Our university lab runs field trials in which rice is pollinated from the air, by rotor downwash and by light contact with the plants.
We need a hexacopter with hanging contact rods that one crew can drive to a field, fly and repair there.

1. Quantity: 20 aircraft a year.
2. The rods touch the crop along two lines at least 1.4 m apart. Hanging free, they reach at least 1.3 m below the rotors.
3. Contact is gentle: a rod begins to yield at no more than 5 N at its end. An end that stays caught must free the aircraft below 30 N.
4. Besides the rods, the airframe takes a 10 kg payload under its body for other trials. Take-off mass stays below 25 kg, the limit of our flight permission.
5. Hover time: 10 minutes at the take-off limit, and 15 minutes with the rods alone.
6. Full thrust is at least twice the weight at the take-off limit, for gusts.
7. It flies on two of our packs in series, 44.4 V in all. Each is a six-cell 16 Ah lithium polymer pack of 190 x 65 x 76 mm and 2 kg.
8. It takes off and lands with the rods fitted, on a level, smooth pad 4 m square.
9. For the road it packs down by hand, without tools, to 1.1 x 1.1 x 0.7 m. The rods may travel separately in a space 1.5 m long.
10. It holds its height over the crop by itself, and the rods must not disturb that measurement.
11. It works outdoors from -15 to 50 °C, in dew, dust and pollen.
12. One quick action by hand cuts the packs off from everything else.
13. A failed motor or its electronics can be changed in the field without soldering.

## Design

**Ten minutes at 24.9 kg sets the rotor size**

I set the take-off limit at 24.9 kg. That is 244 N, or 41 N for each rotor. Two packs in series hold 44.4 V x 16 Ah = 710 Wh, and I plan to use 70% of it.

A 610 mm propeller sweeps 0.29 m². Ideal hover power at 41 N is then about 310 W a rotor, and I allow 2,900 W for the aircraft with its losses. That gives 0.7 x 710 / 2,900 = 0.17 h. Propellers of 457 mm would make a smaller frame, but induced power rises as the diameter falls. They would need about 3.9 kW and land after 8 minutes.

The motors stand 700 mm from the centre and from each other, which leaves 90 mm between neighbouring tips.

**Motor torque and the blades' pull**

Thrust grows with the square of speed: 41 N at 3,400 rpm becomes about 110 N at 5,600 rpm. Torque is 3 N m there and 3 x 41/110 = 1.1 N m in loaded hover. A direct-drive outrunner rated at 1.5 N m, with a 3 N m peak, covers the hover without a gearbox. Full thrust takes its whole peak, but twice the weight needs only 3 x 81/110 = 2.2 N m. Stator, windings and magnets are bought; carrier, bell and shaft are turned. Two 6900 bearings carry the shaft.

The blades fold on shoulder screws. A 42 g blade with its centre near 130 mm pulls 0.042 x 0.13 x 586² = 1.9 kN. The 6 mm shoulder therefore bears in the hub below and in a bridge plate above, so the thread carries none of this.

**Arms that fold without loading the hinge**

Rigid arms would leave the aircraft 1.5 m across even with its blades folded. Arms that fold downward have a level pivot, and the latch would then hold 110 N x 0.4 m = 44 N m. I stand the pivot upright, so thrust has no moment about it, and each arm swings 115 degrees to lie outside the next hinge. The folded aircraft is about 0.97 m across.

The two hinge halves share a split, threaded nose. A lock sleeve with a 6 mm pitch screws over both in five turns by hand, and an O-ring keeps it from walking. A sprung clip holds the folded arm.

Inboard of the fold the arm is a 34 mm hexagon tube in 6061. At the socket's mouth it carries 110 N x 552 mm = 61 N m, about 42 MPa. Outboard it is a 30 x 28 mm carbon tube.

**Closing the body over six arm roots**

Thrust tips each arm socket inward at the top. The couple between floor and top plate is at most 110 N x 606 mm / 58 mm = 1.1 kN. Screws that clamp the plate through nylon would slacken and slip under that, so a tenon of 8 x 36 mm on each socket bears on a 1.5 mm plate of 7075. The arm screws stand in slots of the plate; they hold plate, socket and arm together, but take none of this push.

**Rods that yield, and still let it land**

Cords would be lighter, but a cord 1.2 m long tied to the landing gear can reach the propellers. A stiff fixed rod would pass every snag to the airframe and keep the skids about 1 m off the ground. I use hinged rods that continue the line of the legs, 27 degrees from plumb, so the heads hang 1.61 m apart.

Each rod swings outward through 70 degrees on two clevis pins, and its weight rests it on a rubber buffer against the skid. A little above halfway, a close-wound spring joins the two carbon tubes. Its 130 N initial tension at a 9.75 mm radius keeps it shut up to 1.3 N m, which is about 2 N at the head 0.66 m below. A head that stays caught pulls off two snap tongues.

On landing, each head must travel 0.65 m outward. A sliding head would move only if friction stayed below tan 27° = 0.51, which soil can exceed. Each head is therefore a wheel 150 mm across on a fore-and-aft axle. The rods stand at 60 degrees of their travel once the skids are down.

**Landing gear and payload**

The four legs are 20 x 1.5 mm tubes in 7075. A 3 g landing puts 183 N on each foot, and over a 192 mm side lever that bends the leg to 94 MPa. The packs lie on a bent 5052 plate, screwed to a clamp on each leg. The payload would hang from the same four clamps; its hanger is still to be designed.

**Making twenty a year**

No part repays an injection mould at this number. Body, hinges and the clamps of the landing gear are sintered in PA12, which allows undercuts but needs openings for the powder: the body is open at the top, and the ribs under its arm sockets have holes. The canopy is ASA, vacuum formed with 5 degrees of draft. Motor mounts are milled from 6061, because the controller cools through their fins. The rod fittings and the sensor bracket are printed in PETG.

**Power and signals through a fold**

Hover at the limit draws 2,900 / 44.4 = 65 A. It passes a fuse between the packs and an anti-spark plug rated at 110 A on the rear legs, then a distribution board with one fuse and one plug for each arm. Supply and signal leads run inside the arm in a 10 mm sleeve. A slit rubber grommet grips them at the fold, and a loop under the deck gives the slack. Each controller sits potted under its motor.

The laser altimeter hangs under a front motor, 606 mm ahead of the rods' plane, and the heads trail away from it.

**Assembly and service**

The distribution board goes into the body first. Each arm is built on the bench from the drive inward, then pushed into its socket and plugged in. The arms are propped up so that every tenon bears while the top plate is screwed down. Deck, electronics and canopy follow, then landing gear, packs, propellers and rods. A drive comes out whole with its loom, because its plugs pass beside the arm's cross bolt.

**Check against the brief**

The model below doesn't yet have the rods' slides, the payload's hanger, the main leads' sleeves or the savings in mass named here. It can't be released until it has them and the folds have passed their proof test.

1. Twenty a year: met; none of the parts we make needs an injection mould.
2. Reach: met; 1.61 m between the lines, 1.51 m below the rotors.
3. Gentle contact: missed along the rod, otherwise to be tested. I expect a push across the rod to bend it at 1 to 3 N, and release near 25 N. A push straight up has to lift the rod's weight, an estimated 1.7 N m / 0.54 m = 3.1 N. A push along the rod itself finds no joint that yields, so there it misses the 5 N limit. The lower rod needs a sprung slide above the head's catch that gives below 5 N; its spring and travel have to be worked out.
4. Payload: missed. I planned on 14 kg empty, which left room for 10 kg. The parts now add up to an estimated 16.2 kg, which leaves 8.7 kg with the rods on. Take-off mass is held to 24.9 kg. For 10 kg, arms, drives, body, gear and rods must together lose 10 - 8.7 = 1.3 kg and the mass of the hanger and the rods' slides, over a tenth of the 12.2 kg without packs, and their strength be worked out again.
5. Hover time: about 19 minutes with the rods alone, by calculation; to be tested. At the limit it is 10.3 minutes in mild air, but missed at 50 °C: thinner air takes about 6% more power, which leaves 10.3 / 1.06 = 9.7 minutes. Ten would use 72% of the charge, so the reserve has to be worked out again from measured power.
6. Thrust: 6 x 110 / 244 = 2.7 times the weight by calculation; to be tested.
7. Packs: met in size; both lie side by side on the plate, 190 mm long between flanges 200 mm apart. Full thrust draws 300 / 16 = 19 times their capacity, and I have still to ask whether yours allow that.
8. Landing: to be tested. The landed rods span 3.1 m, so they fit the pad, but a clod of about 8 mm may stop a head.
9. Transport: met; 0.97 m across and 0.58 m high, rods 1.29 m long.
10. Height: to be tested. The view is clear in forward flight, but in backward flight a bent rod may swing into it. The flight controller must therefore still be set to bar backward flight over the crop, at the cost of a turn clear of the crop after each run.
11. Weather: to be tested, above all pack capacity in the cold and the PETG fittings in hot sun. The packs need warming before a cold flight, and fittings that soften must be sintered in PA12 instead.
12. Cut-off: met; one pull on the main plug parts both poles.
13. Field repair: met; the drive's plug is 8.2 mm thick and has (28 - 5) / 2 = 11.5 mm beside the cross bolt.

Two risks stay open. The folds are plain sintered nylon carrying 44 N m at full thrust, so they need a proof test: 1.5 x 44 = 66 N m, as hot as black nylon gets in full sun at 50 °C, after a fatigue run and before the first flight. If they fail it, they must be milled from 6061, and the mass this adds must be saved elsewhere too, for the 10 kg payload. A blown main fuse stops all six rotors, and each controller limits its own current. Without fuses, though, a short in the leads could start a fire, so each arm has a plug-in fuse of 60 A at the distribution board, and the packs a slower one of 300 A. Full thrust draws 50 A an arm, or 6 x 50 = 300 A in all, which empties the packs in 60 x 16 / 300 = 3.2 minutes; slow fuses carry their rated current for longer. The packs' fuse blows only on a dead short of the main leads, which stops the rotors anyway. That would bring the aircraft down, so each main lead needs its own sleeve against chafing, not yet in the model, and I must ask you whether your flight permission accepts a single supply.

design.py (build123d, millimetres) builds the pieces and their assembly, and ends with product, the parts list, where each made piece names the folder of its shop programs. Its other words: bodies: what moves as one, the first standing still; joins: how the copies of a body hold; joints: a tree, each at 0 in the pose drawn; holds_by: the pair that keeps a setting, or hand, or load; stops: copies that meet at the end of a range; followers: pushed along until they touch; cables: drawn only; order: each copy with the way it comes from, and how far; show: about six seconds of the product at work; stands: false if it is held, hung or bolted down; flexes: a piece that bends as the hinge; slings: cloth or cord fast to two bodies; in_place: wound, tied or threaded where it sits; limbs: a latch, tab or flap that bends as part of its piece; yearly: how many are made in a year; spec: the ratings, loads, sizes and flows of such a product; drives: what moves each axis; tools: tool points with their payload; balances: it walks, flies, swims or balances. Part 1 of 3:

FILE: design.py
"""Six-rotor pollination drone: a folding 1400 mm airframe with one splayed, hinged rod on each side of the landing gear."""
import math
from functools import cache

from build123d import *


# ---------------------------------------------------------------- sizes
# Layout: x to the nose, heights from the plane of the arms
MOTOR_R = 700
ARM_ANGLES = range(30, 360, 60)
CLEAR = {3: 3.4, 4: 4.5, 5: 5.3, 6: 6.4}  # clearance holes for metric screws
TAPPING_PILOT = 2.3
LEAD_IN = 0.5
SOCKET_PLAY = 0.4  # of a tube in a printed socket

# Centre body
LOBE_R, LOBE_HALF, NOTCH_R, NOTCH_HALF, LOBE_CORNER = 135, 34, 124, 24, 8
BODY_TOP, BODY_KNEE, BODY_BOTTOM, BODY_TAPER, BODY_WALL = 23, -22, -36, 0.92, 2.5
COLLAR_D, COLLAR_RING, COLLAR_END, COLLAR_FLUTES = 52, 140, 148, 24
ROOT_SEAT, ROOT_TAPER, ROOT_RIBS_Y = 8, 10, (-5, 0, 5)  # crush ribs wedge the arm's end, so that thrust bears on the socket and not on the screws
WELL_R, WELL_OPENING_R, RIB_R, RIB = 69, 62, 102, 2  # inner walls and ribs
SOCKET_WALL, WIRE_WAY_D, MAIN_WAY_D, SMALL_WAY_D = 3, 28, 9, 6
ARM_SCREWS_X, ARM_SCREW_FLOAT = (84, 104), 1  # they stand in short slots of the top plate, and only hold it down
TENON_X, TENON, TENON_H, TENON_CORNER, TENON_LEAD = sum(ARM_SCREWS_X) / 2, (8, 36), 3, 1.5, 1  # thrust tips each socket inward; its tenon bears on the top plate
TENON_PLAY = (0.5, 0.8)  # in its slot, along and across the arm
PILLAR_R, PILLAR_D, PILLAR_ANGLES = 50, 10, (60, 120, 240, 300)
HATCH_SCREW_R, HATCH_ANGLES = 67, (45, 135, 225, 315)
CANOPY_SCREW = (126, 25)  # along and across each arm
PLATE_T, PLATE_OPENING_R, DECK_R, DECK_SHEET = 1.5, 67, 56, 2
PLATE_WINDOW, PLATE_WINDOW_R = (24, 44), 96
DECK_SLOT, DECK_SLOT_Y = (26, 8), 36
PLATE_TOP, DECK_TOP = BODY_TOP + PLATE_T, BODY_TOP + DECK_SHEET
GRILLE_RIBS, GRILLE_PITCH = 7, 6
SKIRT_Z, CANOPY_WALL, CANOPY_DRAFT = 21.5, 1.8, 5
CROWN = [(0, 52), (45, 52, 200), (104, 42, 20), (115, PLATE_TOP, 4), (160, PLATE_TOP)]  # inside of the canopy: radius, height, blend
SPINE_HALF, SPINE_RISE = 30, 2.5

# Distribution board and the units on the body
PDB_R, PDB_T, PDB_Z = 59, 2, -31
XT60_R, XT60_PITCH, XT60_PIN, XT60_SIZE = 42, 7.2, 4.5, (8.2, 15.6, 8)
TERMINAL_X, TERMINAL_Y, LUG_T, LUG_END, LEAD_Z = -6, 11, 1.5, -43, -45
TERMINAL_D, TERMINAL_H, TERMINAL_HOLE, SPRING_WASHER_T = 14, 8, 8.4, 1.5  # soldered brass bushes: a lug is clamped on metal, not on the laminate
LUG_Z = PDB_Z - TERMINAL_H
AUX_X = 44
FUSE_R, FUSE_PITCH, FUSE_PIN, FUSE_SIZE = 27, 8, 2.5, (12, 15, 25)  # one for each arm, inboard of its plug
HATCH_FLANGE_R, HATCH_R, HATCH_FLAT, HATCH_DEPTH, HATCH_WALL = 72, 61, -55, 18, 2
CONTROLLER, POWER_MODULE, RECEIVER, UNIT_X = (70, 46, 16), (24, 46, 12), (22, 40, 11), 87
NOSE_UNIT_Z, GNSS_WAY = -8, (120, -10, 8)  # the satellite lead enters at this bearing, offset and height
MAST_X, MAST_D, MAST_FOOT, MAST_LENGTH, GNSS_D, GNSS_H = 165, 8, 21, 80, 50, 15

# Arms and folds
HEX_AF, HEX_WALL, HEX_CORNER, HEX_PLAY = 34, 1.5, 4, 0.5
SCREW_RIB = (7, 4)  # width and depth of the tapped rib under the top flat
ARM_ROOT, FOLD_X = 72, 300
FOLD_RANGE, FOLD_PIVOT = 115, 31  # the pivot is upright, so thrust has no moment about it; a folded arm lies outside the next hinge
FOLD_ASIDE = 85  # so far an arm folds while the next is still open
HINGE_D, HINGE_BACK, HINGE_FLOOR, HINGE_SCREWS_X, HINGE_PAD = 44, -62, -14, (-50, -34), 23
KNUCKLE_R, KNUCKLE_HALF, KNUCKLE_NOSE, KNUCKLE_FINGER, LUG_R, LUG_BACK, GRIP_HALF = 8.5, 14, 11, 20, 9, -36, 18.5
PIVOT_D, PIVOT_BORE, PIVOT_LENGTH, PIVOT_SEAT = 8, 5.1, 41, 7.97  # the sleeve passes both lugs and is clamped between steel washers
FORK_HALF, LUG_HALF, LUG_POCKET = KNUCKLE_HALF + 0.4, PIVOT_LENGTH / 2 - 0.2, 2
SPIGOT_D, SPIGOT_END, NOSE_ROOT_D, NOSE_END, NOSE_LEAD, JOINT_GAP = 35, 105, 52, 40, 3, 0.3
THREAD_ROOT, THREAD_CREST, THREAD_PITCH, THREAD_FLAT, THREAD_FROM, THREAD_TO = 22, 24, 6, 2, 12, 50  # radii and stations
THREAD_EASE = 0.6  # extra play in the outer half's thread, so that the sleeve pulls on the inner half alone
SLEEVE_D, SLEEVE_FROM, SLEEVE_LENGTH, SLEEVE_THREAD, SLEEVE_LIP, SLEEVE_TURNS, SLEEVE_FLUTES = 56, 13, 49, 22, 20.5, 5, 18
LOCK_RING, LOCK_RING_X, LOCK_GROOVE, LAND_END = (36, 3), 57.5, 4, 61.5  # an O-ring, squeezed 17% by the shut sleeve, keeps it from walking
CROSS_BOLT_X = SLEEVE_FROM + SLEEVE_LENGTH + SLEEVE_TURNS * THREAD_PITCH + 8.5 / 2  # its head stops the open sleeve
TUBE_D, TUBE_BORE, TUBE_FROM = 30, 28, 20
LOOM_D, LOOM_Y = 10, 7.5  # the leads run in a braided sleeve, on the pivot's side of the cross bolt
LANES = {"red": (0, 2.2, 4.2), "black": (0, -2.2, 4.2), "white": (3, 0, 3), "sensor": (-3, 0, 3)}  # place in the loom and diameter of each lead
GRIP_SEAT, GRIP_X, GRIP_D, GRIP_T, GRIP_SLIT = 28, 10, 28.8, 4, 0.8  # a slit rubber grommet grips the loom in the fold's mouth
LOOP_X, LOOP_R, LOOP_Z = 26, 14, 12  # a loop under the deck holds 70 mm of slack, of which the fold draws 40
CLIP_S, CLIP_W, CLIP_T, CLIP_THROAT, CLIP_LIP, CLIP_FLARE = 235, 18, 3.5, 65, 7, 30  # the clip holds a folded arm against about 18 N at the motor
CLIP_TAPER = 1.5  # the jaws' outside is set back, so that they thin toward the lips and bend evenly
CLIP_STEM, CLIP_PAD, CLIP_FOOT, CLIP_FOOT_T, CLIP_SCREWS_X = (6, 13, 100), 28, (-57, -22), 3.5, (-52, -41)

# Motor mount: heights from the arm's axis, x from the motor's
MOUNT_R, MOUNT_BOTTOM, MOUNT_BLEND, BAY_R, DECK_T = 37, -18, 10, 31, 4
CLAMP_BACK, CLAMP_HALF, CLAMP_CORNER, TUBE_END, CRADLE_D, CRADLE_BLEND = -90, 25, 3, -44, 30.1, 5
DOWEL_X, DOWEL, DOWEL_SEAT = -78, (4, 6), 3.98  # a dowel in the cradle enters the tube, and sets the shaft upright
CAP_SCREWS = [(x, y) for x in (-83, -47) for y in (-21.5, 21.5)]
CAP_FRONT, CAP_GAP, CAP_FLANGE, CAP_HALF, CAP_TOP, CAP_ROUND = -36.5, 1, 6, 18, 20, 12
FIN_SLOT, FIN_TOP, FIN_SLOTS_X, FIN_SLOT_Y, FIN_SLOT_R = 6, -5, range(-83, -46, 9), 20.5, 36
FIN_ANGLES = [side * a for side in (1, -1) for a in (15, 30, 60, 75, 90, 105, 120)]
CAP_GROOVE, CAP_GROOVE_Z, CAP_GROOVES_X = 4, 17, range(-84, -41, 7)
WINDOW_BACK, WINDOW_HALF, BAY_CORNER = -46, 13, 3.5  # wire way from the tube to the bay
LAMP_WAY, LAMP_WAY_Z = 6, -12
COVER_SCREW_R, COVER_ANGLES, COVER_THREAD, COVER_DRILL, COVER_T = 34, (45, 135, 225, 315), 9.5, 12.5, 2
COVER_DEPTH, COVER_CUP_R, COVER_CUP_D, COVER_WALL = 8, 29.8, 64, 1.5  # the cup takes the capacitors
LAMP_NOSE, LAMP, LAMP_Z, COVER_DRAIN = 50, (7, 22, 9), -12, -38
ESC_R, ESC_T, ESC_GAP, ESC_BOSS, ESC_TAIL = 30, 1.6, 1.2, 7, (37.5, 12)
ESC_SCREWS = [(11, 23.6), (11, -23.6), (-22.2, -14.7)]  # one at each end of the thermal pad
PHASES, PHASE_WAY = [(22, 13), (26, 0), (22, -13)], 5
ESC_SUPPLY, ESC_SIGNAL, ESC_LAMP = (-33, 7), (-33.2, 0), (1.5, 23.8)  # solder pads and plugs
ESC_BULK, BULK_ROOM, PLUG_ROOM = [(x, side * y) for x, y in ((-11.8, 18.9), (-23.4, 5.6)) for side in (1, -1)], 11.3, 6  # the four capacitors
PAD_X, PAD = 15, (10, 36, 1.5)  # thermal pad behind the transistors, squeezed 20%
POT_DEPTH, SMALL_PARTS = 4.5, 3.1  # potting over the board's face, and the height of the parts in it
ESC_Z = -DECK_T - ESC_GAP

# Motor, a 6215 outrunner
BEARING_BORE, BEARING_D, BEARING_W, INNER_RING_D = 10, 22, 6, 13.8  # 6900
BEARINGS_Z, BEARING_SEAT, BEARING_LIP, PILOT_H, PILOT_D, SCREW_POCKET = (3, 21), 22.03, 18.5, 1.8, 21.98, 2.7
PRELOAD_T = 1  # a wave spring at this height parts the outer rings with 30 N while their retaining compound sets
FOOT_D, FOOT_H, FOOT_SCREW_R, FOOT_ANGLES, FOOT_SINK = 44, 5, 18.5, (72, 144, 216, 288), (6.5, 2)  # no screw lies under the thermal pad, and the motor fits one way
TOWER_D, STATOR_SEAT, TOWER_TOP = 31, 27.95, 28.5
STATOR_Z, STATOR_H, STATOR_D, STATOR_BORE, SLOTS, COIL_END = 11, 15, 62, 28, 24, 3.5
OUTER_SPACER, INNER_SPACER = (21.9, 19), (13, 10.1)
FLUX_D, FLUX_BORE, FLUX_Z, MAGNET_T, POLES = 70, 67, (6, 31), 2, 28
BELL_SPIGOT, BELL_FOOT, BELL_RIM, BELL_TOP, BELL_FLAT_R, BELL_BOSS = 66.95, 28, 34, 40, 16, 13
BELL_POCKET, BELL_POCKET_Z, VENT_R, VENT_W, VENT_ARC, VENTS = (8, 31.5), 33, 26.5, 7, 34, 6
SHAFT_JOURNAL, SHAFT_PRESS, SHAFT_HEAD, SHAFT_HEAD_H, SHAFT_END, SHAFT_THREAD, SHAFT_DRILL = 9.99, 10.03, 13.96, 3, 3.5, 10, 14

# Folding propeller, 24 x 8 inch
PROP_R, PROP_PITCH, BLADE_PIVOT = 305, 203, 22
HUB_T, HUB_GAP, HUB_BOSS, HUB_CORNER, HUB_EAR, HUB_BORE, HUB_SCREW_Y, BRIDGE_T = 10, 11, (19, 35), 5, 8, 14, 12.5, 3
ROOT_R, ROOT_NECK = 12, 24
SHOULDER_D, SHOULDER_SEAT, BRIDGE_HOLE = 6, 4, 6.03  # the shoulder bears in hub and bridge, so the blade's 1.9 kN passes the thread by
BLADE_ROWS = [(44, 21, 7.6, 0), (58, 32, 7, 0.55), (78, 50, 5.6, 1), (110, 52, 4.8, 1), (160, 46, 3.8, 1), (215, 37, 2.9, 1), (265, 28, 2.1, 1), (295, 21, 1.6, 1), (PROP_R, 12, 1, 1)]  # radius, chord, thickness, share of the pitch
WASHER_T, WAVE_T = 1.6, 0.7  # the blade's root lies between a nylon washer and a wave spring pressed to this height
ROOT_T = HUB_GAP - WASHER_T - WAVE_T
BLADE_Z = BELL_TOP + HUB_T + WASHER_T + ROOT_T / 2
_corner = Vector(HUB_BOSS[0] / 2 - HUB_CORNER - BLADE_PIVOT, HUB_BOSS[1] / 2 - HUB_CORNER)
BLADE_FOLD = round(math.degrees(math.atan2(_corner.Y, _corner.X) - math.asin((ROOT_R + HUB_CORNER) / _corner.length)), 1)  # the neck meets the boss

# Height sensor under the near right motor
SENSOR_ARM, SENSOR_D, SENSOR_Z, SENSOR_TOP, STEM_D, SPIDER_T = 5, 46, -72, 21, 16, 5

# Landing gear: stations run down the legs from the body's floor
LEG_X, LEG_Y, SPLAY, LEG_D, LEG_WALL, LEG_TOP = 55, 78, 27, 20, 1.5, -12
LEG_SOCKET, LEG_SOCKET_D, LEG_BOLTS, LEG_PAD, LEG_HOLE = 38, 28, (17, 30), 15, 3.2
SKID_S, SKID_LENGTH, FOAM_D, FOAM_FROM, FOAM_END = 460, 455, 36, 84, 5
CLAMP_D, CLAMP_BORE, CLAMP_H, EAR, EAR_HALF, SLIT = 28, 20.1, 24, 18.5, 7, 2
TEE_HALF, TEE_H, TEE_FLOOR, SHELF_RISE = 26, 46, 12, 22
TRAY_Z, TRAY_T, TRAY_HALF, TRAY_INSIDE, TRAY_FLANGE, TRAY_BEND, TRAY_SCREW_Y, TRAY_HOLE = -193, 2, 142, 100, 14, 2, 130, 5.5
TRAY_WINDOWS = [(0, 0, 60, 110), (0, 102, 76, 44), (0, -102, 76, 44), *((x, y, 26, 34) for x in (-66, 66) for y in (-97, 97)), *((x, 0, 16, 100) for x in (-74, 74))]
BATTERY, MAT, MAT_T, STRAP_X, STRAP_W, STRAP_T, STRAP_SLOT = (190, 65, 76), (186, 126), 2, 50, 20, 1.5, (24, 5)
PACK_FUSE = (30, 76, 24)  # on the plate's rear flange, in the link between the packs
PACK_FUSE_X, PACK_FUSE_Z = -TRAY_INSIDE - TRAY_T - PACK_FUSE[0] / 2, TRAY_Z + 14
PLUG_X, PLUG_Z, PLUG, PLUG_SCREW_Y, PLUG_SEAT, PLUG_ARM, PLUG_POLE_Y = -120, -88, (16, 34, 26), 23, 5, 14, 8

# Rods: stations run down the rod from its pivot
ROD_PIVOT_S, ROD_OFFSET, ROD_RANGE = 345, 38, 70  # a rod stands at 60 degrees on level ground
FITTING_BELOW, FITTING_ABOVE, FITTING_FACE, FITTING_SCREWS, FITTING_BOLT = 14, 93, 16, (12, 72), 86
CHEEK_IN, CHEEK_OUT, PIN_LENGTH, PIN_HOLE, PIN_WIRE, PIN_EYE = 12.8, 19.5, 45, 41.5, 1.8, (14, 3.5)  # a rod comes off by two clevis pins, without tools
Y_HALF, Y_EYE, Y_NECK, Y_LENGTH, Y_BAR, Y_WINDOW, Y_SOCKET_D, Y_POCKET = 8, 22, 22, 222, 62, (137, 196), 39, 12
Y_EDGE = [(68, 28), (68, 75), (58, 125), (26, Y_LENGTH)]  # half width, station
HEEL_LEAN = 30
HEEL = (ROD_OFFSET - FITTING_FACE - Y_HALF) / math.sin(math.radians(ROD_RANGE - HEEL_LEAN))  # meets the fitting at the end of the range
BUSH_D, BUSH_BORE, BUSH_LENGTH, BUFFER_H = 11.1, 8.2, 24, 3
ROD_FROM, ROD_BOLT_S, ROD_COLLAR_S, ROD_COLLAR, ROD_SPIGOT = 68, 88, 500, 8, 40
THIN_D, THIN_BORE = 20, 18
# A close-wound spring joins the two tubes. It stays shut under the head's weight (0.7 of 1.3 N m), gives any way from 2 N at the head, and rights itself
KNEE_WIRE, KNEE_D, KNEE_COILS, KNEE_DEAD, KNEE_RANGE, KNEE_FLOOR = 3.5, 23, 16, 3, 75, 4  # free coils, and those bonded in at each end
COLLAR_MOUTH, PLUG_MOUTH, KNEE_FLARE = 3 * KNEE_WIRE, 2 * KNEE_WIRE, 8  # the outermost free coils bend in the flared mouths of rod collar and plug
BOOT_D, BOOT_WALL, BOOT_FOLDS = 40, 1, 4
KNEE_FREE, KNEE_SEAT = KNEE_COILS * KNEE_WIRE, KNEE_DEAD * KNEE_WIRE
KNEE_GAP = KNEE_FREE - COLLAR_MOUTH - PLUG_MOUTH
KNEE_S = ROD_COLLAR_S + ROD_COLLAR - COLLAR_MOUTH + KNEE_FREE / 2
THIN_FROM = KNEE_S + KNEE_FREE / 2 + KNEE_SEAT + KNEE_FLOOR
HEAD_S, HEAD_R, HEAD_HALF, HEAD_SEAM, HEAD_WALL, HEAD_NECK = 1185, 75, 55, 10.6, 1.5, (28, 165)
HEAD_BLADE, HEAD_HUB_D, HEAD_ROD_END, HEAD_WELL, HEAD_SPOKES = (8, 48), 18, 95, 12, 6  # each head turns as a wheel, so that the rods roll open on a level pad
HEAD_GUARD, HEAD_HUB, HEAD_FLOAT, AXLE_LENGTH, AXLE_SEAT, AXLE_THREAD, AXLE_DRILL = (68.5, 71.5), 46, 0.3, 80, 7.9, 11, 14
CATCH_Z, CATCH_HOLE, CATCH_BITE, CATCH_SLOPE, CATCH_TONGUE = 118, 4.5, 0.7, 35, (8, 22)  # a head that stays caught pulls off at about 25 N

SIN, COS = math.sin(math.radians(SPLAY)), math.cos(math.radians(SPLAY))
FLYING_HEIGHT = -BODY_BOTTOM + (ROD_PIVOT_S + HEAD_S) * COS - ROD_OFFSET * SIN + HEAD_R  # the heads just touch the ground
TRAY_LEG_Y = LEG_Y + (BODY_BOTTOM - TRAY_Z) * SIN / COS
LEG_CROSS_BOLTS = ((BODY_BOTTOM - TRAY_Z) / COS - SHELF_RISE, ROD_PIVOT_S - FITTING_BOLT)  # they set height and angle of leg clamp and rod fitting

# ---------------------------------------------------------------- drawing helpers
UP = (Align.CENTER, Align.CENTER, Align.MIN)
X, Y, Z = Vector(1, 0, 0), Vector(0, 1, 0), Vector(0, 0, 1)


def polar(r, angle):
    return r * math.cos(math.radians(angle)), r * math.sin(math.radians(angle))


def aim(at, way):
    """A place whose z points along way."""
    return Plane(at, z_dir=way).location


def post(at, way, d, length, mode=Mode.ADD):
    with Locations(aim(at, way)):
        Cylinder(d / 2, length, align=UP, mode=mode)


def hole(at, way, d, depth, lead_in=0):
    post(at, way, d, depth, Mode.SUBTRACT)
    if lead_in:
        with Locations(aim(at, way)):
            Cone(d / 2 + lead_in, d / 2, lead_in, align=UP, mode=Mode.SUBTRACT)


def block(xs, ys, zs, mode=Mode.ADD):
    with Locations((sum(xs) / 2, sum(ys) / 2, sum(zs) / 2)):
        Box(*(abs(b - a) for a, b in (xs, ys, zs)), mode=mode)


def profile(plane, corners, grow=0):
    """A sketch through corners (u, v) or (u, v, radius), moved out by grow."""
    if sum(a[0] * b[1] - a[1] * b[0] for a, b in zip(corners, [*corners[1:], corners[0]])) < 0:
        corners = corners[::-1]
    with BuildSketch(plane) as sketch:
        Polygon(*(c[:2] for c in corners), align=None)
        for c in corners:
            if len(c) > 2:
                fillet(sketch.vertices().sort_by_distance((c[0], c[1], 0))[0], c[2])
        if grow:
            offset(amount=grow)
    return sketch.sketch


def both_sides(corners):
    """Half an outline, and its mirror image across v."""
    return [*corners, *((-c[0], *c[1:]) for c in reversed(corners) if c[0])]


def turned(corners):
    """Revolves a section of (radius, z) about z."""
    revolve(profile(Plane.XZ, corners), Axis.Z)


def lobes(z, grow=0, size=1):
    """The body's outline: a lobe at each arm, a notch between."""
    corners = []
    for a in ARM_ANGLES:
        for r, half, turn in ((LOBE_R, LOBE_HALF, a), (NOTCH_R, NOTCH_HALF, a + 30)):
            corners += [(*tuple(Vector(r, side * half).rotate(Axis.Z, turn) * size)[:2], LOBE_CORNER) for side in (-1, 1)]
    return profile(Plane.XY.offset(z), corners, grow)


def hexagon(plane, grow=0):
    """The inner arm's section, with a flat on top."""
    return profile(plane, [(*polar((HEX_AF / 2 + grow) / math.cos(math.pi / 6), a), HEX_CORNER + grow) for a in range(0, 360, 60)])


def hex_socket(plane, lead_in=0):
    """The room for an inner arm: its screws draw the top flat against the roof, so the play lies below."""
    return hexagon(plane.shift_origin(plane.origin - plane.y_dir * HEX_PLAY / 2), HEX_PLAY / 2 + lead_in)


def ring(outside, bore, height, edge=0):
    with BuildPart() as part:
        Cylinder(outside / 2, height, align=UP)
        Cylinder(bore / 2, height, align=UP, mode=Mode.SUBTRACT)
        if edge:
            chamfer(part.edges().filter_by(GeomType.CIRCLE), edge)
    return part.part


# ---------------------------------------------------------------- places
HUB = Pos(0, 0, FLYING_HEIGHT)
SPOKES = [Rot(0, 0, a) for a in ARM_ANGLES]
ARMS = [HUB * spoke for spoke in SPOKES]
FOLDS = [arm * Pos(FOLD_X, 0, 0) for arm in ARMS]
CLIP = FOLDS[1].inverse() * FOLDS[0] * Pos(0, FOLD_PIVOT) * Rot(0, 0, FOLD_RANGE) * Pos(CLIP_S, -FOLD_PIVOT) * Rot(0, 0, -90)  # on the folded arm's axis, seen from the next fold; +x out of its mouth
MOTORS = [arm * Pos(MOTOR_R, 0, 0) for arm in ARMS]
PROPS = [motor * Rot(0, 0, 90) for motor in MOTORS]
BLADES = [prop * Rot(0, 0, a) * Pos(BLADE_PIVOT, 0, 0) for prop in PROPS for a in (0, 180)]
SIDES = [Rot(0, 0, a) for a in (0, 180)]
SPLAYS = [side * Pos(0, -LEG_Y, BODY_BOTTOM) * Rot(-SPLAY, 0, 0) for side in SIDES]  # -z down the legs, -y outward
LEG_SEATS = [splay * Pos(x, 0, 0) * Rot(0, 0, a) for splay in SPLAYS for x, a in ((-LEG_X, 180), (LEG_X, 0))]  # +x toward the bolts' heads
GEARS = [HUB * splay for splay in SPLAYS]
LEGS = [gear * Pos(x, 0, 0) for gear in GEARS for x in (-LEG_X, LEG_X)]
TEES = [leg * Pos(0, 0, -SKID_S) for leg in LEGS]
SHELVES = [HUB * side * Pos(x, -TRAY_LEG_Y, TRAY_Z) for side in SIDES for x in (-LEG_X, LEG_X)]
SHELF_COLLAR = Rot(-SPLAY, 0, 0) * Pos(0, 0, SHELF_RISE)
PLUG_COLLARS = [splay * Pos(x, 0, (PLUG_Z - BODY_BOTTOM) / COS) for splay, x in zip(SPLAYS, (-LEG_X, LEG_X))]
FITTINGS = [leg * Pos(0, 0, -ROD_PIVOT_S) for leg in LEGS]
RODS = [gear * Pos(0, -ROD_OFFSET, -ROD_PIVOT_S) for gear in GEARS]
EYES = [rod * Pos(x, 0, 0) for rod in RODS for x in (-LEG_X, LEG_X)]
PIN_SEATS = [Plane(way * CHEEK_OUT, x_dir=-Z, z_dir=way).location for way in (-X, X)]
PINS = [eye * seat for eye, seat in zip(EYES, PIN_SEATS * 2)]
KNEES = [rod * Pos(0, 0, -KNEE_S) for rod in RODS]
HEADS = [rod * Pos(0, 0, -HEAD_S) for rod in RODS]
MAST = ARMS[1] * Pos(MAST_X, 0, 0)
GNSS_SIDE = HUB * Rot(0, 0, GNSS_WAY[0])
SENSOR = MOTORS[SENSOR_ARM] * Pos(0, 0, MOUNT_BOTTOM - COVER_DEPTH)
PILLARS = [polar(PILLAR_R, a) for a in PILLAR_ANGLES]
HATCH_SCREWS = [polar(HATCH_SCREW_R, a) for a in HATCH_ANGLES]
ARM_SCREWS = [polar(x, a) for a in ARM_ANGLES for x in ARM_SCREWS_X]
CANOPY_SCREWS = [tuple(Vector(CANOPY_SCREW).rotate(Axis.Z, a))[:2] for a in ARM_ANGLES]
FOOT_SCREWS = [polar(FOOT_SCREW_R, a) for a in FOOT_ANGLES]
COVER_SCREWS = [polar(COVER_SCREW_R, a) for a in COVER_ANGLES]
SUPPLY_JOINTS = [(ESC_SUPPLY[0], side * ESC_SUPPLY[1]) for side in (1, -1)]
TERMINALS = [(TERMINAL_X, side * TERMINAL_Y) for side in (1, -1)]
TRAY_SCREWS = [(x, y) for y in (-TRAY_SCREW_Y, TRAY_SCREW_Y) for x in (-LEG_X, LEG_X)]
# Pinch screws: each place is the middle of a slit, with the screw's head toward +z
PINCHES = [
    *(tee * aim((x, 0, EAR), -Y) for tee in TEES for x in (-EAR, EAR)),
    *(shelf * SHELF_COLLAR * aim((0, -EAR, 0), way) for shelf, way in zip(SHELVES, (-X, X) * 2)),
    *(fitting * aim((0, EAR, z), way) for fitting, way in zip(FITTINGS, (-X, X) * 2) for z in FITTING_SCREWS),
    *(HUB * collar * aim((0, -EAR, 0), way) for collar, way in zip(PLUG_COLLARS, (-X, X))),
    MAST * aim((0, 0, -HEX_AF / 2 - 9), Y),
]
# Bolts through legs and skids: each place is on the tube's axis, with the bolt's head toward +z
CROSSINGS = [
    *(HUB * seat * aim((0, 0, -s), X) for seat in LEG_SEATS for s in (*LEG_BOLTS, *LEG_CROSS_BOLTS)),
    *(tee * aim((0, 0, 0), -Y) for tee in TEES),
]


# ---------------------------------------------------------------- centre body
def arm_collar():
    """The fluted ring at a socket's mouth; its neck is flat under the canopy's skirt."""
    start = LOBE_R - BODY_WALL + 0.5
    with BuildPart() as part:
        post((start, 0, 0), X, COLLAR_D - 4, COLLAR_RING - start)
        block((start, COLLAR_RING), (-COLLAR_D, COLLAR_D), (SKIRT_Z - 0.5, COLLAR_D), Mode.SUBTRACT)
        with BuildSketch(Plane.YZ.offset(COLLAR_RING)):
            Circle(COLLAR_D / 2)
            with PolarLocations(COLLAR_D / 2 + 1, COLLAR_FLUTES):
                Circle(1.8, mode=Mode.SUBTRACT)
        extrude(amount=COLLAR_END - COLLAR_RING)
    return part.part


def grille():
    """Ribs on the sloping wall under a notch."""
    foot = NOTCH_R * BODY_TAPER
    with BuildPart() as part:
        for k in range(GRILLE_RIBS):
            plane = Plane.XZ.offset((k - GRILLE_RIBS // 2) * GRILLE_PITCH)
            extrude(profile(plane, [(foot - 0.5, BODY_BOTTOM + 1), (foot + 3, BODY_BOTTOM + 1), (NOTCH_R - 0.5, BODY_KNEE - 3), (NOTCH_R - 1, BODY_KNEE)]), RIB / 2, both=True)
    return part.part


def tenon():
    """It stands across a socket's roof and passes through the top plate."""
    with BuildPart() as part:
        with BuildSketch():
            with Locations((TENON_X, 0)):
                RectangleRounded(*TENON, TENON_CORNER)
        extrude(amount=BODY_TOP + TENON_H)
        chamfer(part.faces().sort_by(Axis.Z)[-1].edges(), TENON_LEAD)
    return part.part


@cache
def arm_socket():
    """The wall round one inner arm, with its roof, tenon, collar, two ribs to the floor and a canopy boss."""
    with BuildPart() as part:
        extrude(hexagon(Plane.YZ.offset(WELL_R), SOCKET_WALL), LOBE_R - 1 - WELL_R)
        block((WELL_R, LOBE_R - 1), (-6, 6), (0, BODY_TOP))
        for y in (-9, 9):
            block((WELL_R, LOBE_R * BODY_TAPER - 1), (y - RIB / 2, y + RIB / 2), (BODY_BOTTOM + 1, 0))
        for x in ARM_SCREWS_X:  # ways out for powder and water
            hole((x + 6, -10, BODY_BOTTOM + BODY_WALL + 5), Y, 8, 20)
        add(tenon())
        add(arm_collar())
        post((*CANOPY_SCREW, BODY_TOP), -Z, 9, 12)
        block((CANOPY_SCREW[0], LOBE_R - 1), (CANOPY_SCREW[1] - 2, CANOPY_SCREW[1] + 2), (BODY_TOP - 12, BODY_TOP))
    return part.part


@cache
def arm_bore():
    crest, foot = -HEX_AF / 2, -HEX_AF / 2 - 2 * HEX_PLAY
    rib = [(ARM_ROOT, crest), (ARM_ROOT + ROOT_SEAT, crest), (ARM_ROOT + ROOT_SEAT + ROOT_TAPER, foot), (ARM_ROOT, foot)]
    with BuildPart() as part:
        extrude(hex_socket(Plane.YZ.offset(ARM_ROOT)), COLLAR_END - ARM_ROOT)
        for a in (-60, 0, 60):
            for y in ROOT_RIBS_Y:
                extrude(Rot(a, 0, 0) * profile(Plane.XZ.offset(y), rib), RIB / 2, both=True, mode=Mode.SUBTRACT)
        loft([hex_socket(Plane.YZ.offset(COLLAR_END - 1)), hex_socket(Plane.YZ.offset(COLLAR_END), LEAD_IN)], ruled=True)
        post((WELL_R - 1, 0, 0), X, WIRE_WAY_D, 6)
        for x in ARM_SCREWS_X:
            post((x, 0, 0), Z, CLEAR[3], BODY_TOP)
        post((*CANOPY_SCREW, BODY_TOP), -Z, 4, 8)
    return part.part


@cache
def leg_socket():
    """A sleeve for one leg, with pads for its bolts and a gusset to the floor."""
    with BuildPart() as part:
        post((0, 0, -LEG_SOCKET), Z, LEG_SOCKET_D, LEG_SOCKET - LEG_TOP + 3)
        block((-LEG_PAD, LEG_PAD), (-4.5, 4.5), (-LEG_SOCKET + 3, 4))
        extrude(profile(Plane.YZ, [(0, -LEG_SOCKET + 4), (-12, -LEG_SOCKET + 4), (-28, -13), (0, 1)]), 2, both=True)
    return part.part


@cache
def leg_bore():
    r = (LEG_D + SOCKET_PLAY) / 2
    with BuildPart() as part:
        turned([(0, -LEG_SOCKET), (r + LEAD_IN, -LEG_SOCKET), (r, LEAD_IN - LEG_SOCKET), (r, -LEG_TOP), (0, -LEG_TOP)])
        for s in LEG_BOLTS:
            post((-LEG_PAD, 0, -s), X, CLEAR[3], 2 * LEG_PAD)
    return part.part


def body_holes():
    """Insert and pilot holes, ways for the leads of camera, lamp and satellite receiver, and two drains."""
    with BuildPart() as part:
        with Locations(*PILLARS):
            post((0, 0, BODY_TOP), -Z, 4, 8)
            post((0, 0, PDB_Z + PDB_T), Z, TAPPING_PILOT, 10)
        with Locations(*HATCH_SCREWS):
            post((0, 0, BODY_BOTTOM), Z, TAPPING_PILOT, 9)
        for bearing, across, z in ((0, 0, NOSE_UNIT_Z), (180, 0, NOSE_UNIT_Z), GNSS_WAY):
            with Locations(Rot(0, 0, bearing)):
                post((WELL_R, across, z), X, SMALL_WAY_D, NOTCH_R - WELL_R + 1)
        with Locations((RIB_R, 0), (-RIB_R, 0)):
            post((0, 0, BODY_BOTTOM), Z, SMALL_WAY_D, BODY_WALL + 3)
    return part.part


def make_body():
    with BuildPart() as part:
        # Shell, open at the top
        loft([lobes(BODY_BOTTOM, size=BODY_TAPER), lobes(BODY_KNEE), lobes(BODY_TOP)], ruled=True)
        loft([lobes(BODY_BOTTOM + BODY_WALL, -BODY_WALL, BODY_TAPER), lobes(BODY_KNEE, -BODY_WALL), lobes(BODY_TOP, -BODY_WALL)], ruled=True, mode=Mode.SUBTRACT)
        hole((0, 0, BODY_BOTTOM), Z, 2 * WELL_OPENING_R, BODY_WALL)
        # Wall of the well, ring rib, pillars and bosses
        with BuildPart():
            with BuildSketch(Plane.XY.offset(BODY_BOTTOM + 1)):
                Circle(RIB_R + RIB / 2)
                Circle(RIB_R - RIB / 2, mode=Mode.SUBTRACT)
                RegularPolygon(ARM_ROOT, 6, major_radius=False)
                RegularPolygon(WELL_R, 6, major_radius=False, mode=Mode.SUBTRACT)
            extrude(amount=BODY_TOP - BODY_BOTTOM - 1)
            with BuildSketch(Plane.XY.offset(PDB_Z + PDB_T)):
                with PolarLocations(PILLAR_R, 2, PILLAR_ANGLES[0]):
                    Circle(PILLAR_D / 2)
                    Rectangle(RIB_R - PILLAR_R, 3, align=(Align.MIN, Align.CENTER))
                mirror(about=Plane.YZ)
            extrude(amount=BODY_TOP - PDB_Z - PDB_T)
            with Locations(*HATCH_SCREWS):
                post((0, 0, BODY_BOTTOM + 1), Z, 8, 10)
        with PolarLocations(0, len(ARM_ANGLES)):
            add(grille())
        # Sockets for arms and legs
        add([spoke * arm_socket() for spoke in SPOKES])
        add([splay * Pos(x, 0, 0) * leg_socket() for splay in SPLAYS for x in (-LEG_X, LEG_X)])
        add([*(spoke * arm_bore() for spoke in SPOKES), *(seat * leg_bore() for seat in LEG_SEATS), body_holes()], mode=Mode.SUBTRACT)
    return part.part


def plate_windows():
    with BuildSketch() as sketch:
        with Locations(*(Rot(0, 0, a) * Pos(PLATE_WINDOW_R, 0) for a in PILLAR_ANGLES)):
            RectangleRounded(*PLATE_WINDOW, 8)
    return sketch.sketch


def plate_slots():
    """Over each arm, one slot for the socket's tenon and one for each screw."""
    with BuildSketch() as sketch:
        with Locations(*(spoke * Pos(TENON_X, 0) for spoke in SPOKES)):
            RectangleRounded(TENON[0] + TENON_PLAY[0], TENON[1] + TENON_PLAY[1], TENON_CORNER)
        with Locations(*(spoke * Pos(x, 0) for spoke in SPOKES for x in ARM_SCREWS_X)):
            SlotCenterToCenter(ARM_SCREW_FLOAT, CLEAR[3])
    return sketch.sketch


def make_top_plate():
    with BuildPart() as part:
        extrude(lobes(0), PLATE_T)
        Cylinder(PLATE_OPENING_R, PLATE_T, align=UP, mode=Mode.SUBTRACT)
        extrude(plate_windows(), PLATE_T, mode=Mode.SUBTRACT)
        extrude(plate_slots(), PLATE_T, mode=Mode.SUBTRACT)
        with Locations(*CANOPY_SCREWS):
            Hole(CLEAR[3] / 2)
    return part.part


def make_deck():
    with BuildPart() as part:
        with BuildSketch():
            Circle(DECK_R)
            with Locations((0, DECK_SLOT_Y), (0, -DECK_SLOT_Y)):
                SlotOverall(*DECK_SLOT, mode=Mode.SUBTRACT)
            with Locations(*PILLARS):
                Circle(CLEAR[3] / 2, mode=Mode.SUBTRACT)
        extrude(amount=DECK_SHEET)
    return part.part


def canopy_spine(grow):
    """The raised panel that runs from nose to tail between two creases."""
    (_, top), (foot, _, _) = CROWN[0], CROWN[3]
    section = [*((c[0], c[1] + SPINE_RISE, *c[2:]) for c in CROWN[:3]), (foot + SPINE_RISE + 2, PLATE_TOP - 1)]
    with BuildPart() as part:
        with BuildSketch(Plane.XZ):
            add(profile(Plane.XY, both_sides(section), grow))
            split(bisect_by=Plane.YZ)
        revolve(axis=Axis.Z)
        extrude(profile(Plane.YZ, both_sides([(SPINE_HALF + 30, PLATE_TOP - 2), (SPINE_HALF - 5, top + 5)]), grow), LOBE_R, both=True, mode=Mode.INTERSECT)
    return part.part


def canopy_form(grow, down_to):
    """The canopy's inside (grow 0) or outside (grow = its wall) as a solid."""
    slope = math.tan(math.radians(CANOPY_DRAFT))
    with BuildPart() as part:
        with BuildSketch(Plane.XZ):
            add(profile(Plane.XY, both_sides([*CROWN, (CROWN[-1][0], down_to)]), grow))
            split(bisect_by=Plane.YZ)
        revolve(axis=Axis.Z)
        extrude(lobes(down_to, 1 + grow + (PLATE_TOP - down_to) * slope), 45, taper=CANOPY_DRAFT, mode=Mode.INTERSECT)
        ledge = part.faces().filter_by(Plane.XY).filter_by(lambda f: abs(f.center().Z - PLATE_TOP - grow) < 0.01)[0]
        fillet(ledge.outer_wire().edges(), 1 + grow)
        add(canopy_spine(grow))
    return part.part


def make_canopy():
    with BuildPart() as part:
        add(canopy_form(CANOPY_WALL, SKIRT_Z))
        add(canopy_form(0, SKIRT_Z - 1), mode=Mode.SUBTRACT)
        for p in CANOPY_SCREWS:
            hole((*p, PLATE_TOP), Z, 4, CANOPY_WALL)
    return part.part


def make_distribution_board():
    with BuildPart() as part:
        Cylinder(PDB_R, PDB_T, align=UP)
        with Locations(*PILLARS):
            Hole(3.2 / 2)
        with Locations(*TERMINALS):
            Hole(TERMINAL_HOLE / 2)
        with Locations(*(spoke * Pos(XT60_R, side * XT60_PITCH / 2) for spoke in SPOKES for side in (1, -1))):
            Hole(XT60_PIN / 2)
        with Locations(*(spoke * Pos(FUSE_R, side * FUSE_PITCH / 2) for spoke in SPOKES for side in (1, -1))):
            Hole(FUSE_PIN / 2)
    return part.part


def make_hatch():
    with BuildPart() as part:
        Cylinder(HATCH_FLANGE_R, HATCH_WALL, align=(Align.CENTER, Align.CENTER, Align.MAX))
        for inset, mode in ((0, Mode.ADD), (HATCH_WALL, Mode.SUBTRACT)):
            with BuildSketch():
                Circle(HATCH_R - inset)
                split(bisect_by=Plane.YZ.offset(HATCH_FLAT + inset))
            extrude(amount=inset - HATCH_DEPTH, mode=mode)
        chamfer(part.faces().sort_by(Axis.Z)[0].edges(), 1)
        with Locations(*HATCH_SCREWS):
            Hole(3.2 / 2)
        for _, y in TERMINALS:
            hole((HATCH_FLAT, y, LEAD_Z - BODY_BOTTOM), X, MAIN_WAY_D, HATCH_WALL)
        block((HATCH_FLAT + 1, TERMINAL_X + TERMINAL_D), (-RIB / 2, RIB / 2), (1 - HATCH_DEPTH, 0))  # keeps the lugs apart
        hole((HATCH_R / 2, 0, -HATCH_DEPTH), Z, 3, HATCH_WALL)  # drain
    return part.part


# ---------------------------------------------------------------- arms
SLANT = Plane.XY.rotated((45, 0, 0))
INNER_ARM_END = FOLD_X + HINGE_FLOOR
INNER_ARM_TAPS = [*ARM_SCREWS_X, *(FOLD_X + x for x in HINGE_SCREWS_X)]


def inner_arm_section():
    with BuildSketch() as sketch:
        add(hexagon(Plane.XY))
        add(hexagon(Plane.XY, -HEX_WALL), mode=Mode.SUBTRACT)
        with Locations((0, (HEX_AF - SCREW_RIB[1]) / 2)):
            RectangleRounded(*SCREW_RIB, 1)
    return sketch.sketch


def make_inner_arm():
    with BuildPart() as part:
        extrude(Plane.YZ.offset(ARM_ROOT) * inner_arm_section(), INNER_ARM_END - ARM_ROOT, dir=X)
        for x in INNER_ARM_TAPS:
            hole((x, 0, 0), Z, 3, HEX_AF / 2)
    return part.part


def thread_groove(root, mouth, flat, start, turns):
    """Turns of a right-hand groove along x with 30 degree flanks, flat wide at radius root and open at radius mouth."""
    wide = flat + 2 * abs(mouth - root) * math.tan(math.pi / 6)
    section = profile(Plane.XZ, [(root, -flat / 2), (mouth, -wide / 2), (mouth, wide / 2), (root, flat / 2)])
    with BuildPart() as turn:
        with BuildLine():
            Helix(THREAD_PITCH, THREAD_PITCH, root)
        sweep(section, is_frenet=True)
    return [Pos(start + k * THREAD_PITCH, 0, 0) * Rot(0, 90, 0) * turn.part for k in range(turns)]


@cache
def threaded_barrel(ease=0):
    """The nose that the two hinge halves share; it ends in the cone on which the lock sleeve seats, and the land for its O-ring."""
    land = SLEEVE_LIP - JOINT_GAP
    with BuildPart() as part:
        revolve(profile(SLANT, [(THREAD_FROM, 0), (THREAD_FROM, THREAD_CREST), (THREAD_TO, THREAD_CREST), (THREAD_TO + THREAD_CREST - land, land), (LAND_END, land), (LAND_END, 0)]), Axis.X)
        for turn in thread_groove(THREAD_ROOT, THREAD_CREST + 0.5, THREAD_FLAT + ease, THREAD_FROM - THREAD_PITCH + ease / 2, 8):
            add(turn, mode=Mode.SUBTRACT)
    return part.part


def make_inner_hinge():
    pivot = Vector(0, FOLD_PIVOT)
    heel, toe = (tuple(pivot + Vector(x, KNUCKLE_R).rotate(Axis.Z, FOLD_RANGE))[:2] for x in (0, KNUCKLE_FINGER))
    with BuildPart() as part:
        # Half of the threaded nose, on a thicker root; its chamfer lets the sleeve draw the arm straight
        add(threaded_barrel())
        post((0, 0, 0), X, NOSE_ROOT_D, THREAD_FROM)
        block((0, NOSE_END), (-SLEEVE_D, -JOINT_GAP / 2), (-SLEEVE_D, SLEEVE_D), Mode.INTERSECT)
        revolve(profile(SLANT, [(NOSE_END - NOSE_LEAD - 1, THREAD_CREST + 1), (NOSE_END + 1, THREAD_CREST + 1), (NOSE_END + 1, THREAD_CREST - NOSE_LEAD - 1)]), Axis.X, mode=Mode.SUBTRACT)
        hole((0, 0, 0), X, SPIGOT_D + 2 * JOINT_GAP, NOSE_END)
        # Socket, ribbed lugs, and the web that stops the folded arm
        post((HINGE_BACK, 0, 0), X, HINGE_D, -HINGE_BACK)
        for side in (1, -1):
            with BuildSketch(Plane.XY.offset(side * FORK_HALF)):
                add(profile(Plane.XY, [(0, 8), (0, FOLD_PIVOT + LUG_R), toe, (LUG_BACK, 20), (LUG_BACK, 8)]))
                with Locations(pivot):
                    Circle(LUG_R)
            extrude(amount=side * (LUG_HALF - FORK_HALF))
            for pocket in ([(-32, 17), (-9, 17), (-11, 26)], [(-30, 21), (-12, 29), (-16, 39)]):
                extrude(profile(Plane.XY.offset(side * LUG_HALF), [(*c, 1) for c in pocket]), -side * LUG_POCKET, mode=Mode.SUBTRACT)
        extrude(profile(Plane.XY, [heel, toe, (LUG_BACK, 20), (LUG_BACK, 14), (heel[0] - 2, 14)]), FORK_HALF, both=True)
        extrude(profile(Plane.XY, [(toe[0] - 3, toe[1]), (LUG_BACK - 1, toe[1]), (LUG_BACK - 1, HINGE_D / 2 + 0.5), (heel[0] - 4, HINGE_D / 2 + 0.5)]), FORK_HALF - 1, both=True, mode=Mode.SUBTRACT)
        hole((0, FOLD_PIVOT, LUG_HALF), -Z, PIVOT_SEAT, 2 * LUG_HALF, LEAD_IN)
        # Pads for the arm clip and the screws
        block(CLIP_FOOT, (-CLIP_PAD, -HEX_AF / 2), (-CLIP_STEM[1] / 2, CLIP_STEM[1] / 2))
        for x in CLIP_SCREWS_X:
            hole((x, -CLIP_PAD, 0), Y, TAPPING_PILOT, 7)
        with Locations(*((x, 0) for x in HINGE_SCREWS_X)):
            Cylinder(4.5, HINGE_PAD, align=UP)
            Cylinder(CLEAR[3] / 2, HINGE_PAD, align=UP, mode=Mode.SUBTRACT)
        mouth = Plane.YZ.offset(HINGE_BACK)
        extrude(hex_socket(mouth), HINGE_FLOOR - HINGE_BACK, mode=Mode.SUBTRACT)
        loft([hex_socket(mouth, LEAD_IN), hex_socket(mouth.offset(1))], ruled=True, mode=Mode.SUBTRACT)
        hole((0, 0, 0), -X, WIRE_WAY_D, -HINGE_FLOOR, 1)
    return part.part


def make_outer_hinge():
    with BuildPart() as part:
        add(threaded_barrel(THREAD_EASE))
        post((0, 0, 0), X, 2 * THREAD_ROOT - 0.2, THREAD_FROM)
        block((0, NOSE_END + JOINT_GAP), (-SLEEVE_D, JOINT_GAP / 2), (-SLEEVE_D, SLEEVE_D), Mode.SUBTRACT)
        post((0, 0, 0), X, SPIGOT_D, SPIGOT_END)
        post((CROSS_BOLT_X, 0, -GRIP_HALF), Z, 11, 2 * GRIP_HALF)
        with Locations(aim((LOCK_RING_X - LOCK_GROOVE / 2, 0, 0), X)):
            add(ring(SLEEVE_D, LOCK_RING[0], LOCK_GROOVE), mode=Mode.SUBTRACT)
        # Knuckle, with the finger that stops the folded arm
        back, clear = FOLD_PIVOT + KNUCKLE_R, SLEEVE_D / 2 + 1
        with BuildSketch():
            with Locations((0, FOLD_PIVOT)):
                Circle(KNUCKLE_R)
            add(profile(Plane.XY, [(0, 10), (KNUCKLE_NOSE, 10), (KNUCKLE_NOSE, clear, 2), (KNUCKLE_FINGER, clear, 3), (KNUCKLE_FINGER, back), (0, back)]))
        extrude(amount=KNUCKLE_HALF, both=True)
        hole((0, FOLD_PIVOT, KNUCKLE_HALF), -Z, PIVOT_D + 0.1, 2 * KNUCKLE_HALF, LEAD_IN)
        hole((SPIGOT_END, 0, 0), -X, TUBE_D + SOCKET_PLAY, SPIGOT_END - TUBE_FROM, LEAD_IN)
        hole((0, 0, 0), X, GRIP_SEAT - 2, TUBE_FROM)
        hole((0, 0, 0), X, GRIP_SEAT, GRIP_X + GRIP_T, 1)
        hole((CROSS_BOLT_X, 0, -GRIP_HALF), Z, CLEAR[5], 2 * GRIP_HALF)
    return part.part


def make_lock_sleeve():
    """Its thread pulls on the inner half's nose, and its cone presses the outer half home."""
    end, thread_end, bore, room = SLEEVE_FROM + SLEEVE_LENGTH, SLEEVE_FROM + SLEEVE_THREAD, THREAD_ROOT + JOINT_GAP, THREAD_CREST + 0.4
    cone = lambda r: (THREAD_TO + THREAD_CREST - r, r)
    flat = THREAD_PITCH - THREAD_FLAT - 2 * (THREAD_CREST + JOINT_GAP - THREAD_ROOT) * math.tan(math.pi / 6) + 2 * JOINT_GAP
    with BuildPart() as part:
        revolve(profile(SLANT, [(SLEEVE_FROM, room), (SLEEVE_FROM + room - bore, bore), (thread_end, bore), (thread_end, room), cone(room), cone(SLEEVE_LIP), (end, SLEEVE_LIP), (end, SLEEVE_D / 2), (SLEEVE_FROM, SLEEVE_D / 2)]), Axis.X)
        chamfer(part.edges().filter_by(GeomType.CIRCLE).group_by(SortBy.RADIUS)[-1], 1)
        for turn in thread_groove(THREAD_CREST + JOINT_GAP, THREAD_ROOT - 0.2, flat, THREAD_FROM - THREAD_PITCH / 2, 5):
            add(turn, mode=Mode.SUBTRACT)
        with BuildSketch(Plane.YZ.offset(SLEEVE_FROM + 5)):
            with PolarLocations(SLEEVE_D / 2 + 1.5, SLEEVE_FLUTES, 10):
                Circle(2.5)
        extrude(amount=SLEEVE_LENGTH - 10, mode=Mode.SUBTRACT)
    return part.part


def make_arm_clip():
    """Two springy jaws on a stem; its foot is screwed to the next arm's inner hinge half."""
    inside, (thick, high, reach), hinge = TUBE_D / 2 + 0.05, CLIP_STEM, CLIP.inverse()
    lip = CLIP_T - CLIP_TAPER * math.cos(math.radians(CLIP_THROAT))
    throat = Vector(polar(inside + lip / 2, CLIP_THROAT))
    with BuildPart() as part:
        block((-inside - 1, -reach), (-thick / 2, thick / 2), (-high / 2, high / 2))
        with Locations(hinge):
            block((HINGE_BACK, 0), (-CLIP_PAD, 0), (-high, high), Mode.SUBTRACT)
            block((CLIP_FOOT[0], CLIP_FOOT[1] + 4), (-CLIP_PAD - CLIP_FOOT_T, -CLIP_PAD), (-high / 2, high / 2))
            for x in CLIP_SCREWS_X:
                hole((x, -CLIP_PAD, 0), -Y, CLEAR[3], CLIP_FOOT_T)
        with BuildSketch(Plane.XZ):
            with Locations((-CLIP_TAPER, 0)):
                Circle(inside + CLIP_T)
            Circle(inside, mode=Mode.SUBTRACT)
            Polygon((0, 0), polar(2 * TUBE_D, -CLIP_THROAT), polar(2 * TUBE_D, CLIP_THROAT), align=None, mode=Mode.SUBTRACT)
            SlotCenterPoint(throat + Vector(polar(CLIP_LIP / 2, CLIP_FLARE)), throat, lip)
            mirror(about=Plane.XZ)
        extrude(amount=CLIP_W / 2, both=True)
    return part.part


def make_pivot_sleeve():
    return ring(PIVOT_D, PIVOT_BORE, PIVOT_LENGTH, 0.3)


def make_outer_arm():
    length = MOTOR_R + TUBE_END - FOLD_X - TUBE_FROM
    with BuildPart() as part:
        post((TUBE_FROM, 0, 0), X, TUBE_D, length)
        hole((TUBE_FROM, 0, 0), X, TUBE_BORE, length)
        hole((CROSS_BOLT_X, 0, -TUBE_D / 2), Z, 5.1, TUBE_D)
        hole((MOTOR_R - FOLD_X + DOWEL_X, 0, 0), -Z, DOWEL[0] + 0.1, TUBE_D / 2)
    return part.part

def make_arm_grommet():
    with BuildPart() as part:
        with BuildSketch():
            Circle(GRIP_D / 2)
            with Locations((LOOM_Y - 1, 0)):
                Circle(LOOM_D / 2, mode=Mode.SUBTRACT)
                Rectangle(GRIP_D, GRIP_SLIT, align=(Align.MIN, Align.CENTER), mode=Mode.SUBTRACT)
        extrude(amount=GRIP_T)
    return part.part


# ---------------------------------------------------------------- drives
@cache
def cradle():
    """The room for the 30 mm arm tube in mount and cap; it ends in the cutter's radius."""
    with BuildPart() as part:
        post((CLAMP_BACK, 0, 0), X, CRADLE_D, TUBE_END + CRADLE_BLEND - CLAMP_BACK)
        fillet(part.edges().filter_by(GeomType.CIRCLE).sort_by(Axis.X)[-1], CRADLE_BLEND)
    return part.part


def mount_outline():
    with BuildSketch() as sketch:
        Circle(MOUNT_R)
        Rectangle(-CLAMP_BACK, 2 * CLAMP_HALF, align=(Align.MAX, Align.CENTER))
        fillet(sketch.vertices().filter_by(lambda v: CLAMP_BACK < v.X < 0), MOUNT_BLEND)
        fillet(sketch.vertices().group_by(Axis.X)[0], CLAMP_CORNER)
    return sketch.sketch


def bay_outline(bosses=False):
    """The controller's bay with the way to the tube; its last millimetre leaves a boss for each board screw."""
    with BuildSketch() as sketch:
        Circle(BAY_R)
        Rectangle(-WINDOW_BACK, 2 * WINDOW_HALF, align=(Align.MAX, Align.CENTER))
        fillet(sketch.vertices().filter_by(lambda v: v.X < -1 and abs(v.Y) > 1), BAY_CORNER)
        if bosses:
            for at in ESC_SCREWS:
                SlotCenterPoint(Vector(at) * 1.1, at, ESC_BOSS, mode=Mode.SUBTRACT)
            offset(amount=-BAY_CORNER)
            offset(amount=BAY_CORNER)
    return sketch.sketch


def fin_slots():
    """Where each slot between the fins ends, and the way in which it opens."""
    return [*((polar(FIN_SLOT_R, a), a) for a in FIN_ANGLES), *(((x, side * FIN_SLOT_Y), side * 90) for side in (1, -1) for x in FIN_SLOTS_X)]


def make_motor_mount():
    with BuildPart() as part:
        extrude(mount_outline(), MOUNT_BOTTOM)
        Cylinder(PILOT_D / 2, PILOT_H, align=UP)
        chamfer(part.edges().group_by(Axis.Z)[-1], 0.3)
        add(cradle(), mode=Mode.SUBTRACT)
        # Controller bay, with a boss for each board screw
        extrude(Pos(0, 0, MOUNT_BOTTOM) * bay_outline(), ESC_Z - MOUNT_BOTTOM, mode=Mode.SUBTRACT)
        extrude(Pos(0, 0, ESC_Z) * bay_outline(bosses=True), ESC_GAP, mode=Mode.SUBTRACT)
        block((BAY_R - 2, MOUNT_R), (-LAMP_WAY / 2, LAMP_WAY / 2), (MOUNT_BOTTOM, LAMP_WAY_Z), Mode.SUBTRACT)
        with BuildSketch(Plane.XY.offset(MOUNT_BOTTOM)):
            for end, angle in fin_slots():
                with Locations(Location(end, angle) * Pos(4, 0)):
                    SlotCenterToCenter(8, FIN_SLOT)
        extrude(amount=FIN_TOP - MOUNT_BOTTOM, mode=Mode.SUBTRACT)
        hole((0, 0, PILOT_H), -Z, BEARING_LIP, PILOT_H + SCREW_POCKET)
        hole((DOWEL_X, 0, 0), -Z, DOWEL_SEAT, -MOUNT_BOTTOM)
        with Locations(*FOOT_SCREWS):
            hole((0, 0, 0), -Z, CLEAR[3], DECK_T)
            hole((0, 0, -DECK_T), Z, *FOOT_SINK)
        with Locations(*PHASES):
            hole((0, 0, 0), -Z, PHASE_WAY, DECK_T)
        with Locations(*SUPPLY_JOINTS):  # room over the ends of the supply leads
            hole((0, 0, -DECK_T), Z, *FOOT_SINK)
        with Locations(*ESC_SCREWS, *CAP_SCREWS):
            hole((0, 0, 0), -Z, 3, -ESC_Z)
        with Locations(*COVER_SCREWS):
            hole((0, 0, MOUNT_BOTTOM), Z, 3, COVER_THREAD)
            hole((0, 0, MOUNT_BOTTOM), Z, 2.5, COVER_DRILL)
    return part.part


def cap_outline():
    return profile(Plane.XY, [(x, y, CLAMP_CORNER) for x, y in ((CLAMP_BACK, -CLAMP_HALF), (CAP_FRONT, -CLAMP_HALF), (CAP_FRONT, CLAMP_HALF), (CLAMP_BACK, CLAMP_HALF))])


def make_clamp_cap():
    with BuildPart() as part:
        extrude(Pos(0, 0, CAP_GAP) * cap_outline(), CAP_FLANGE - CAP_GAP)
        extrude(profile(Plane.YZ.offset(CLAMP_BACK), both_sides([(CAP_HALF, CAP_FLANGE), (CAP_HALF, CAP_TOP, CAP_ROUND)])), CAP_FRONT - CLAMP_BACK)
        add(cradle(), mode=Mode.SUBTRACT)
        for x in CAP_GROOVES_X:
            block((x - CAP_GROOVE / 2, x + CAP_GROOVE / 2), (-CAP_HALF, CAP_HALF), (CAP_GROOVE_Z, CAP_TOP), Mode.SUBTRACT)
        with Locations(*CAP_SCREWS):
            hole((0, 0, CAP_GAP), Z, CLEAR[3], CAP_FLANGE)
    return part.part


def rooms(places, size):
    """Square rooms for parts that stand on the controller."""
    with BuildSketch() as sketch:
        with Locations(*places):
            RectangleRounded(size, size, 1)
    return sketch.sketch


def make_mount_cover():
    flange, floor = MOUNT_BOTTOM - COVER_T, MOUNT_BOTTOM - COVER_DEPTH
    with BuildPart() as part:
        # Nose for the arm lamp, flange, and a rim that centres in the bay
        extrude(profile(Plane.XY.offset(flange), [(25, -21), (LAMP_NOSE, -14, 3), (LAMP_NOSE, 14, 3), (25, 21)]), FIN_TOP + 1 - flange)
        hole((0, 0, MOUNT_BOTTOM), Z, 2 * MOUNT_R + 0.6, -MOUNT_BOTTOM)
        post((0, 0, flange), Z, 2 * MOUNT_R, COVER_T)
        extrude(profile(Plane.XY.offset(flange), [(0, -16), (0, 16), (WINDOW_BACK - 4, 16, 5), (WINDOW_BACK - 4, -16, 5)]), COVER_T)
        with BuildSketch(Plane.XY.offset(MOUNT_BOTTOM)):
            Circle(BAY_R - 0.2)
            Rectangle(2 * MOUNT_R, 2 * WINDOW_HALF, mode=Mode.SUBTRACT)
        extrude(amount=1.5)
        # Cup, with a post for each screw
        turned([(0, floor), (COVER_CUP_D / 2, floor, 1), (COVER_CUP_D / 2, flange), (0, flange)])
        with PolarLocations(COVER_SCREW_R - 1, len(COVER_ANGLES), COVER_ANGLES[0]):
            post((0, 0, floor), Z, 8.5, COVER_DEPTH - COVER_T)
        hole((0, 0, floor + COVER_WALL), Z, 2 * COVER_CUP_R, 2 * COVER_DEPTH)
        extrude(rooms(ESC_BULK, BULK_ROOM), floor + COVER_WALL, mode=Mode.SUBTRACT)
        block((LAMP_NOSE - LAMP[0], LAMP_NOSE), (-LAMP[1] / 2 - 0.2, LAMP[1] / 2 + 0.2), (LAMP_Z - LAMP[2] / 2 - 0.2, LAMP_Z + LAMP[2] / 2 + 0.2), Mode.SUBTRACT)
        hole((MOUNT_R, 0, LAMP_WAY_Z - 2.5), X, 5.5, LAMP_NOSE - MOUNT_R)
        hole((COVER_DRAIN, 0, flange), Z, 8, COVER_T)  # drain, and the way in for an accessory's lead
        hole((COVER_CUP_R - 6, 0, floor), Z, 3, COVER_WALL)
        with Locations(*COVER_SCREWS):
            hole((0, 0, floor), Z, CLEAR[3], COVER_DEPTH)
    return part.part


def controller_outline():
    """Round, with a tail for the leads."""
    with BuildSketch() as sketch:
        Circle(ESC_R)
        Rectangle(ESC_TAIL[0], 2 * ESC_TAIL[1], align=(Align.MAX, Align.CENTER))
        fillet(sketch.vertices().filter_by(lambda v: v.X < -1 and abs(v.Y) > 1), 2)
    return sketch.sketch


def make_speed_controller():
    with BuildPart() as part:
        extrude(controller_outline(), ESC_T)
        with Locations(*((x, -y) for x, y in ESC_SCREWS)):  # it is fitted face down
            Hole(3.2 / 2)
        with Locations(*PHASES, *SUPPLY_JOINTS):
            Hole(3 / 2)
    return part.part
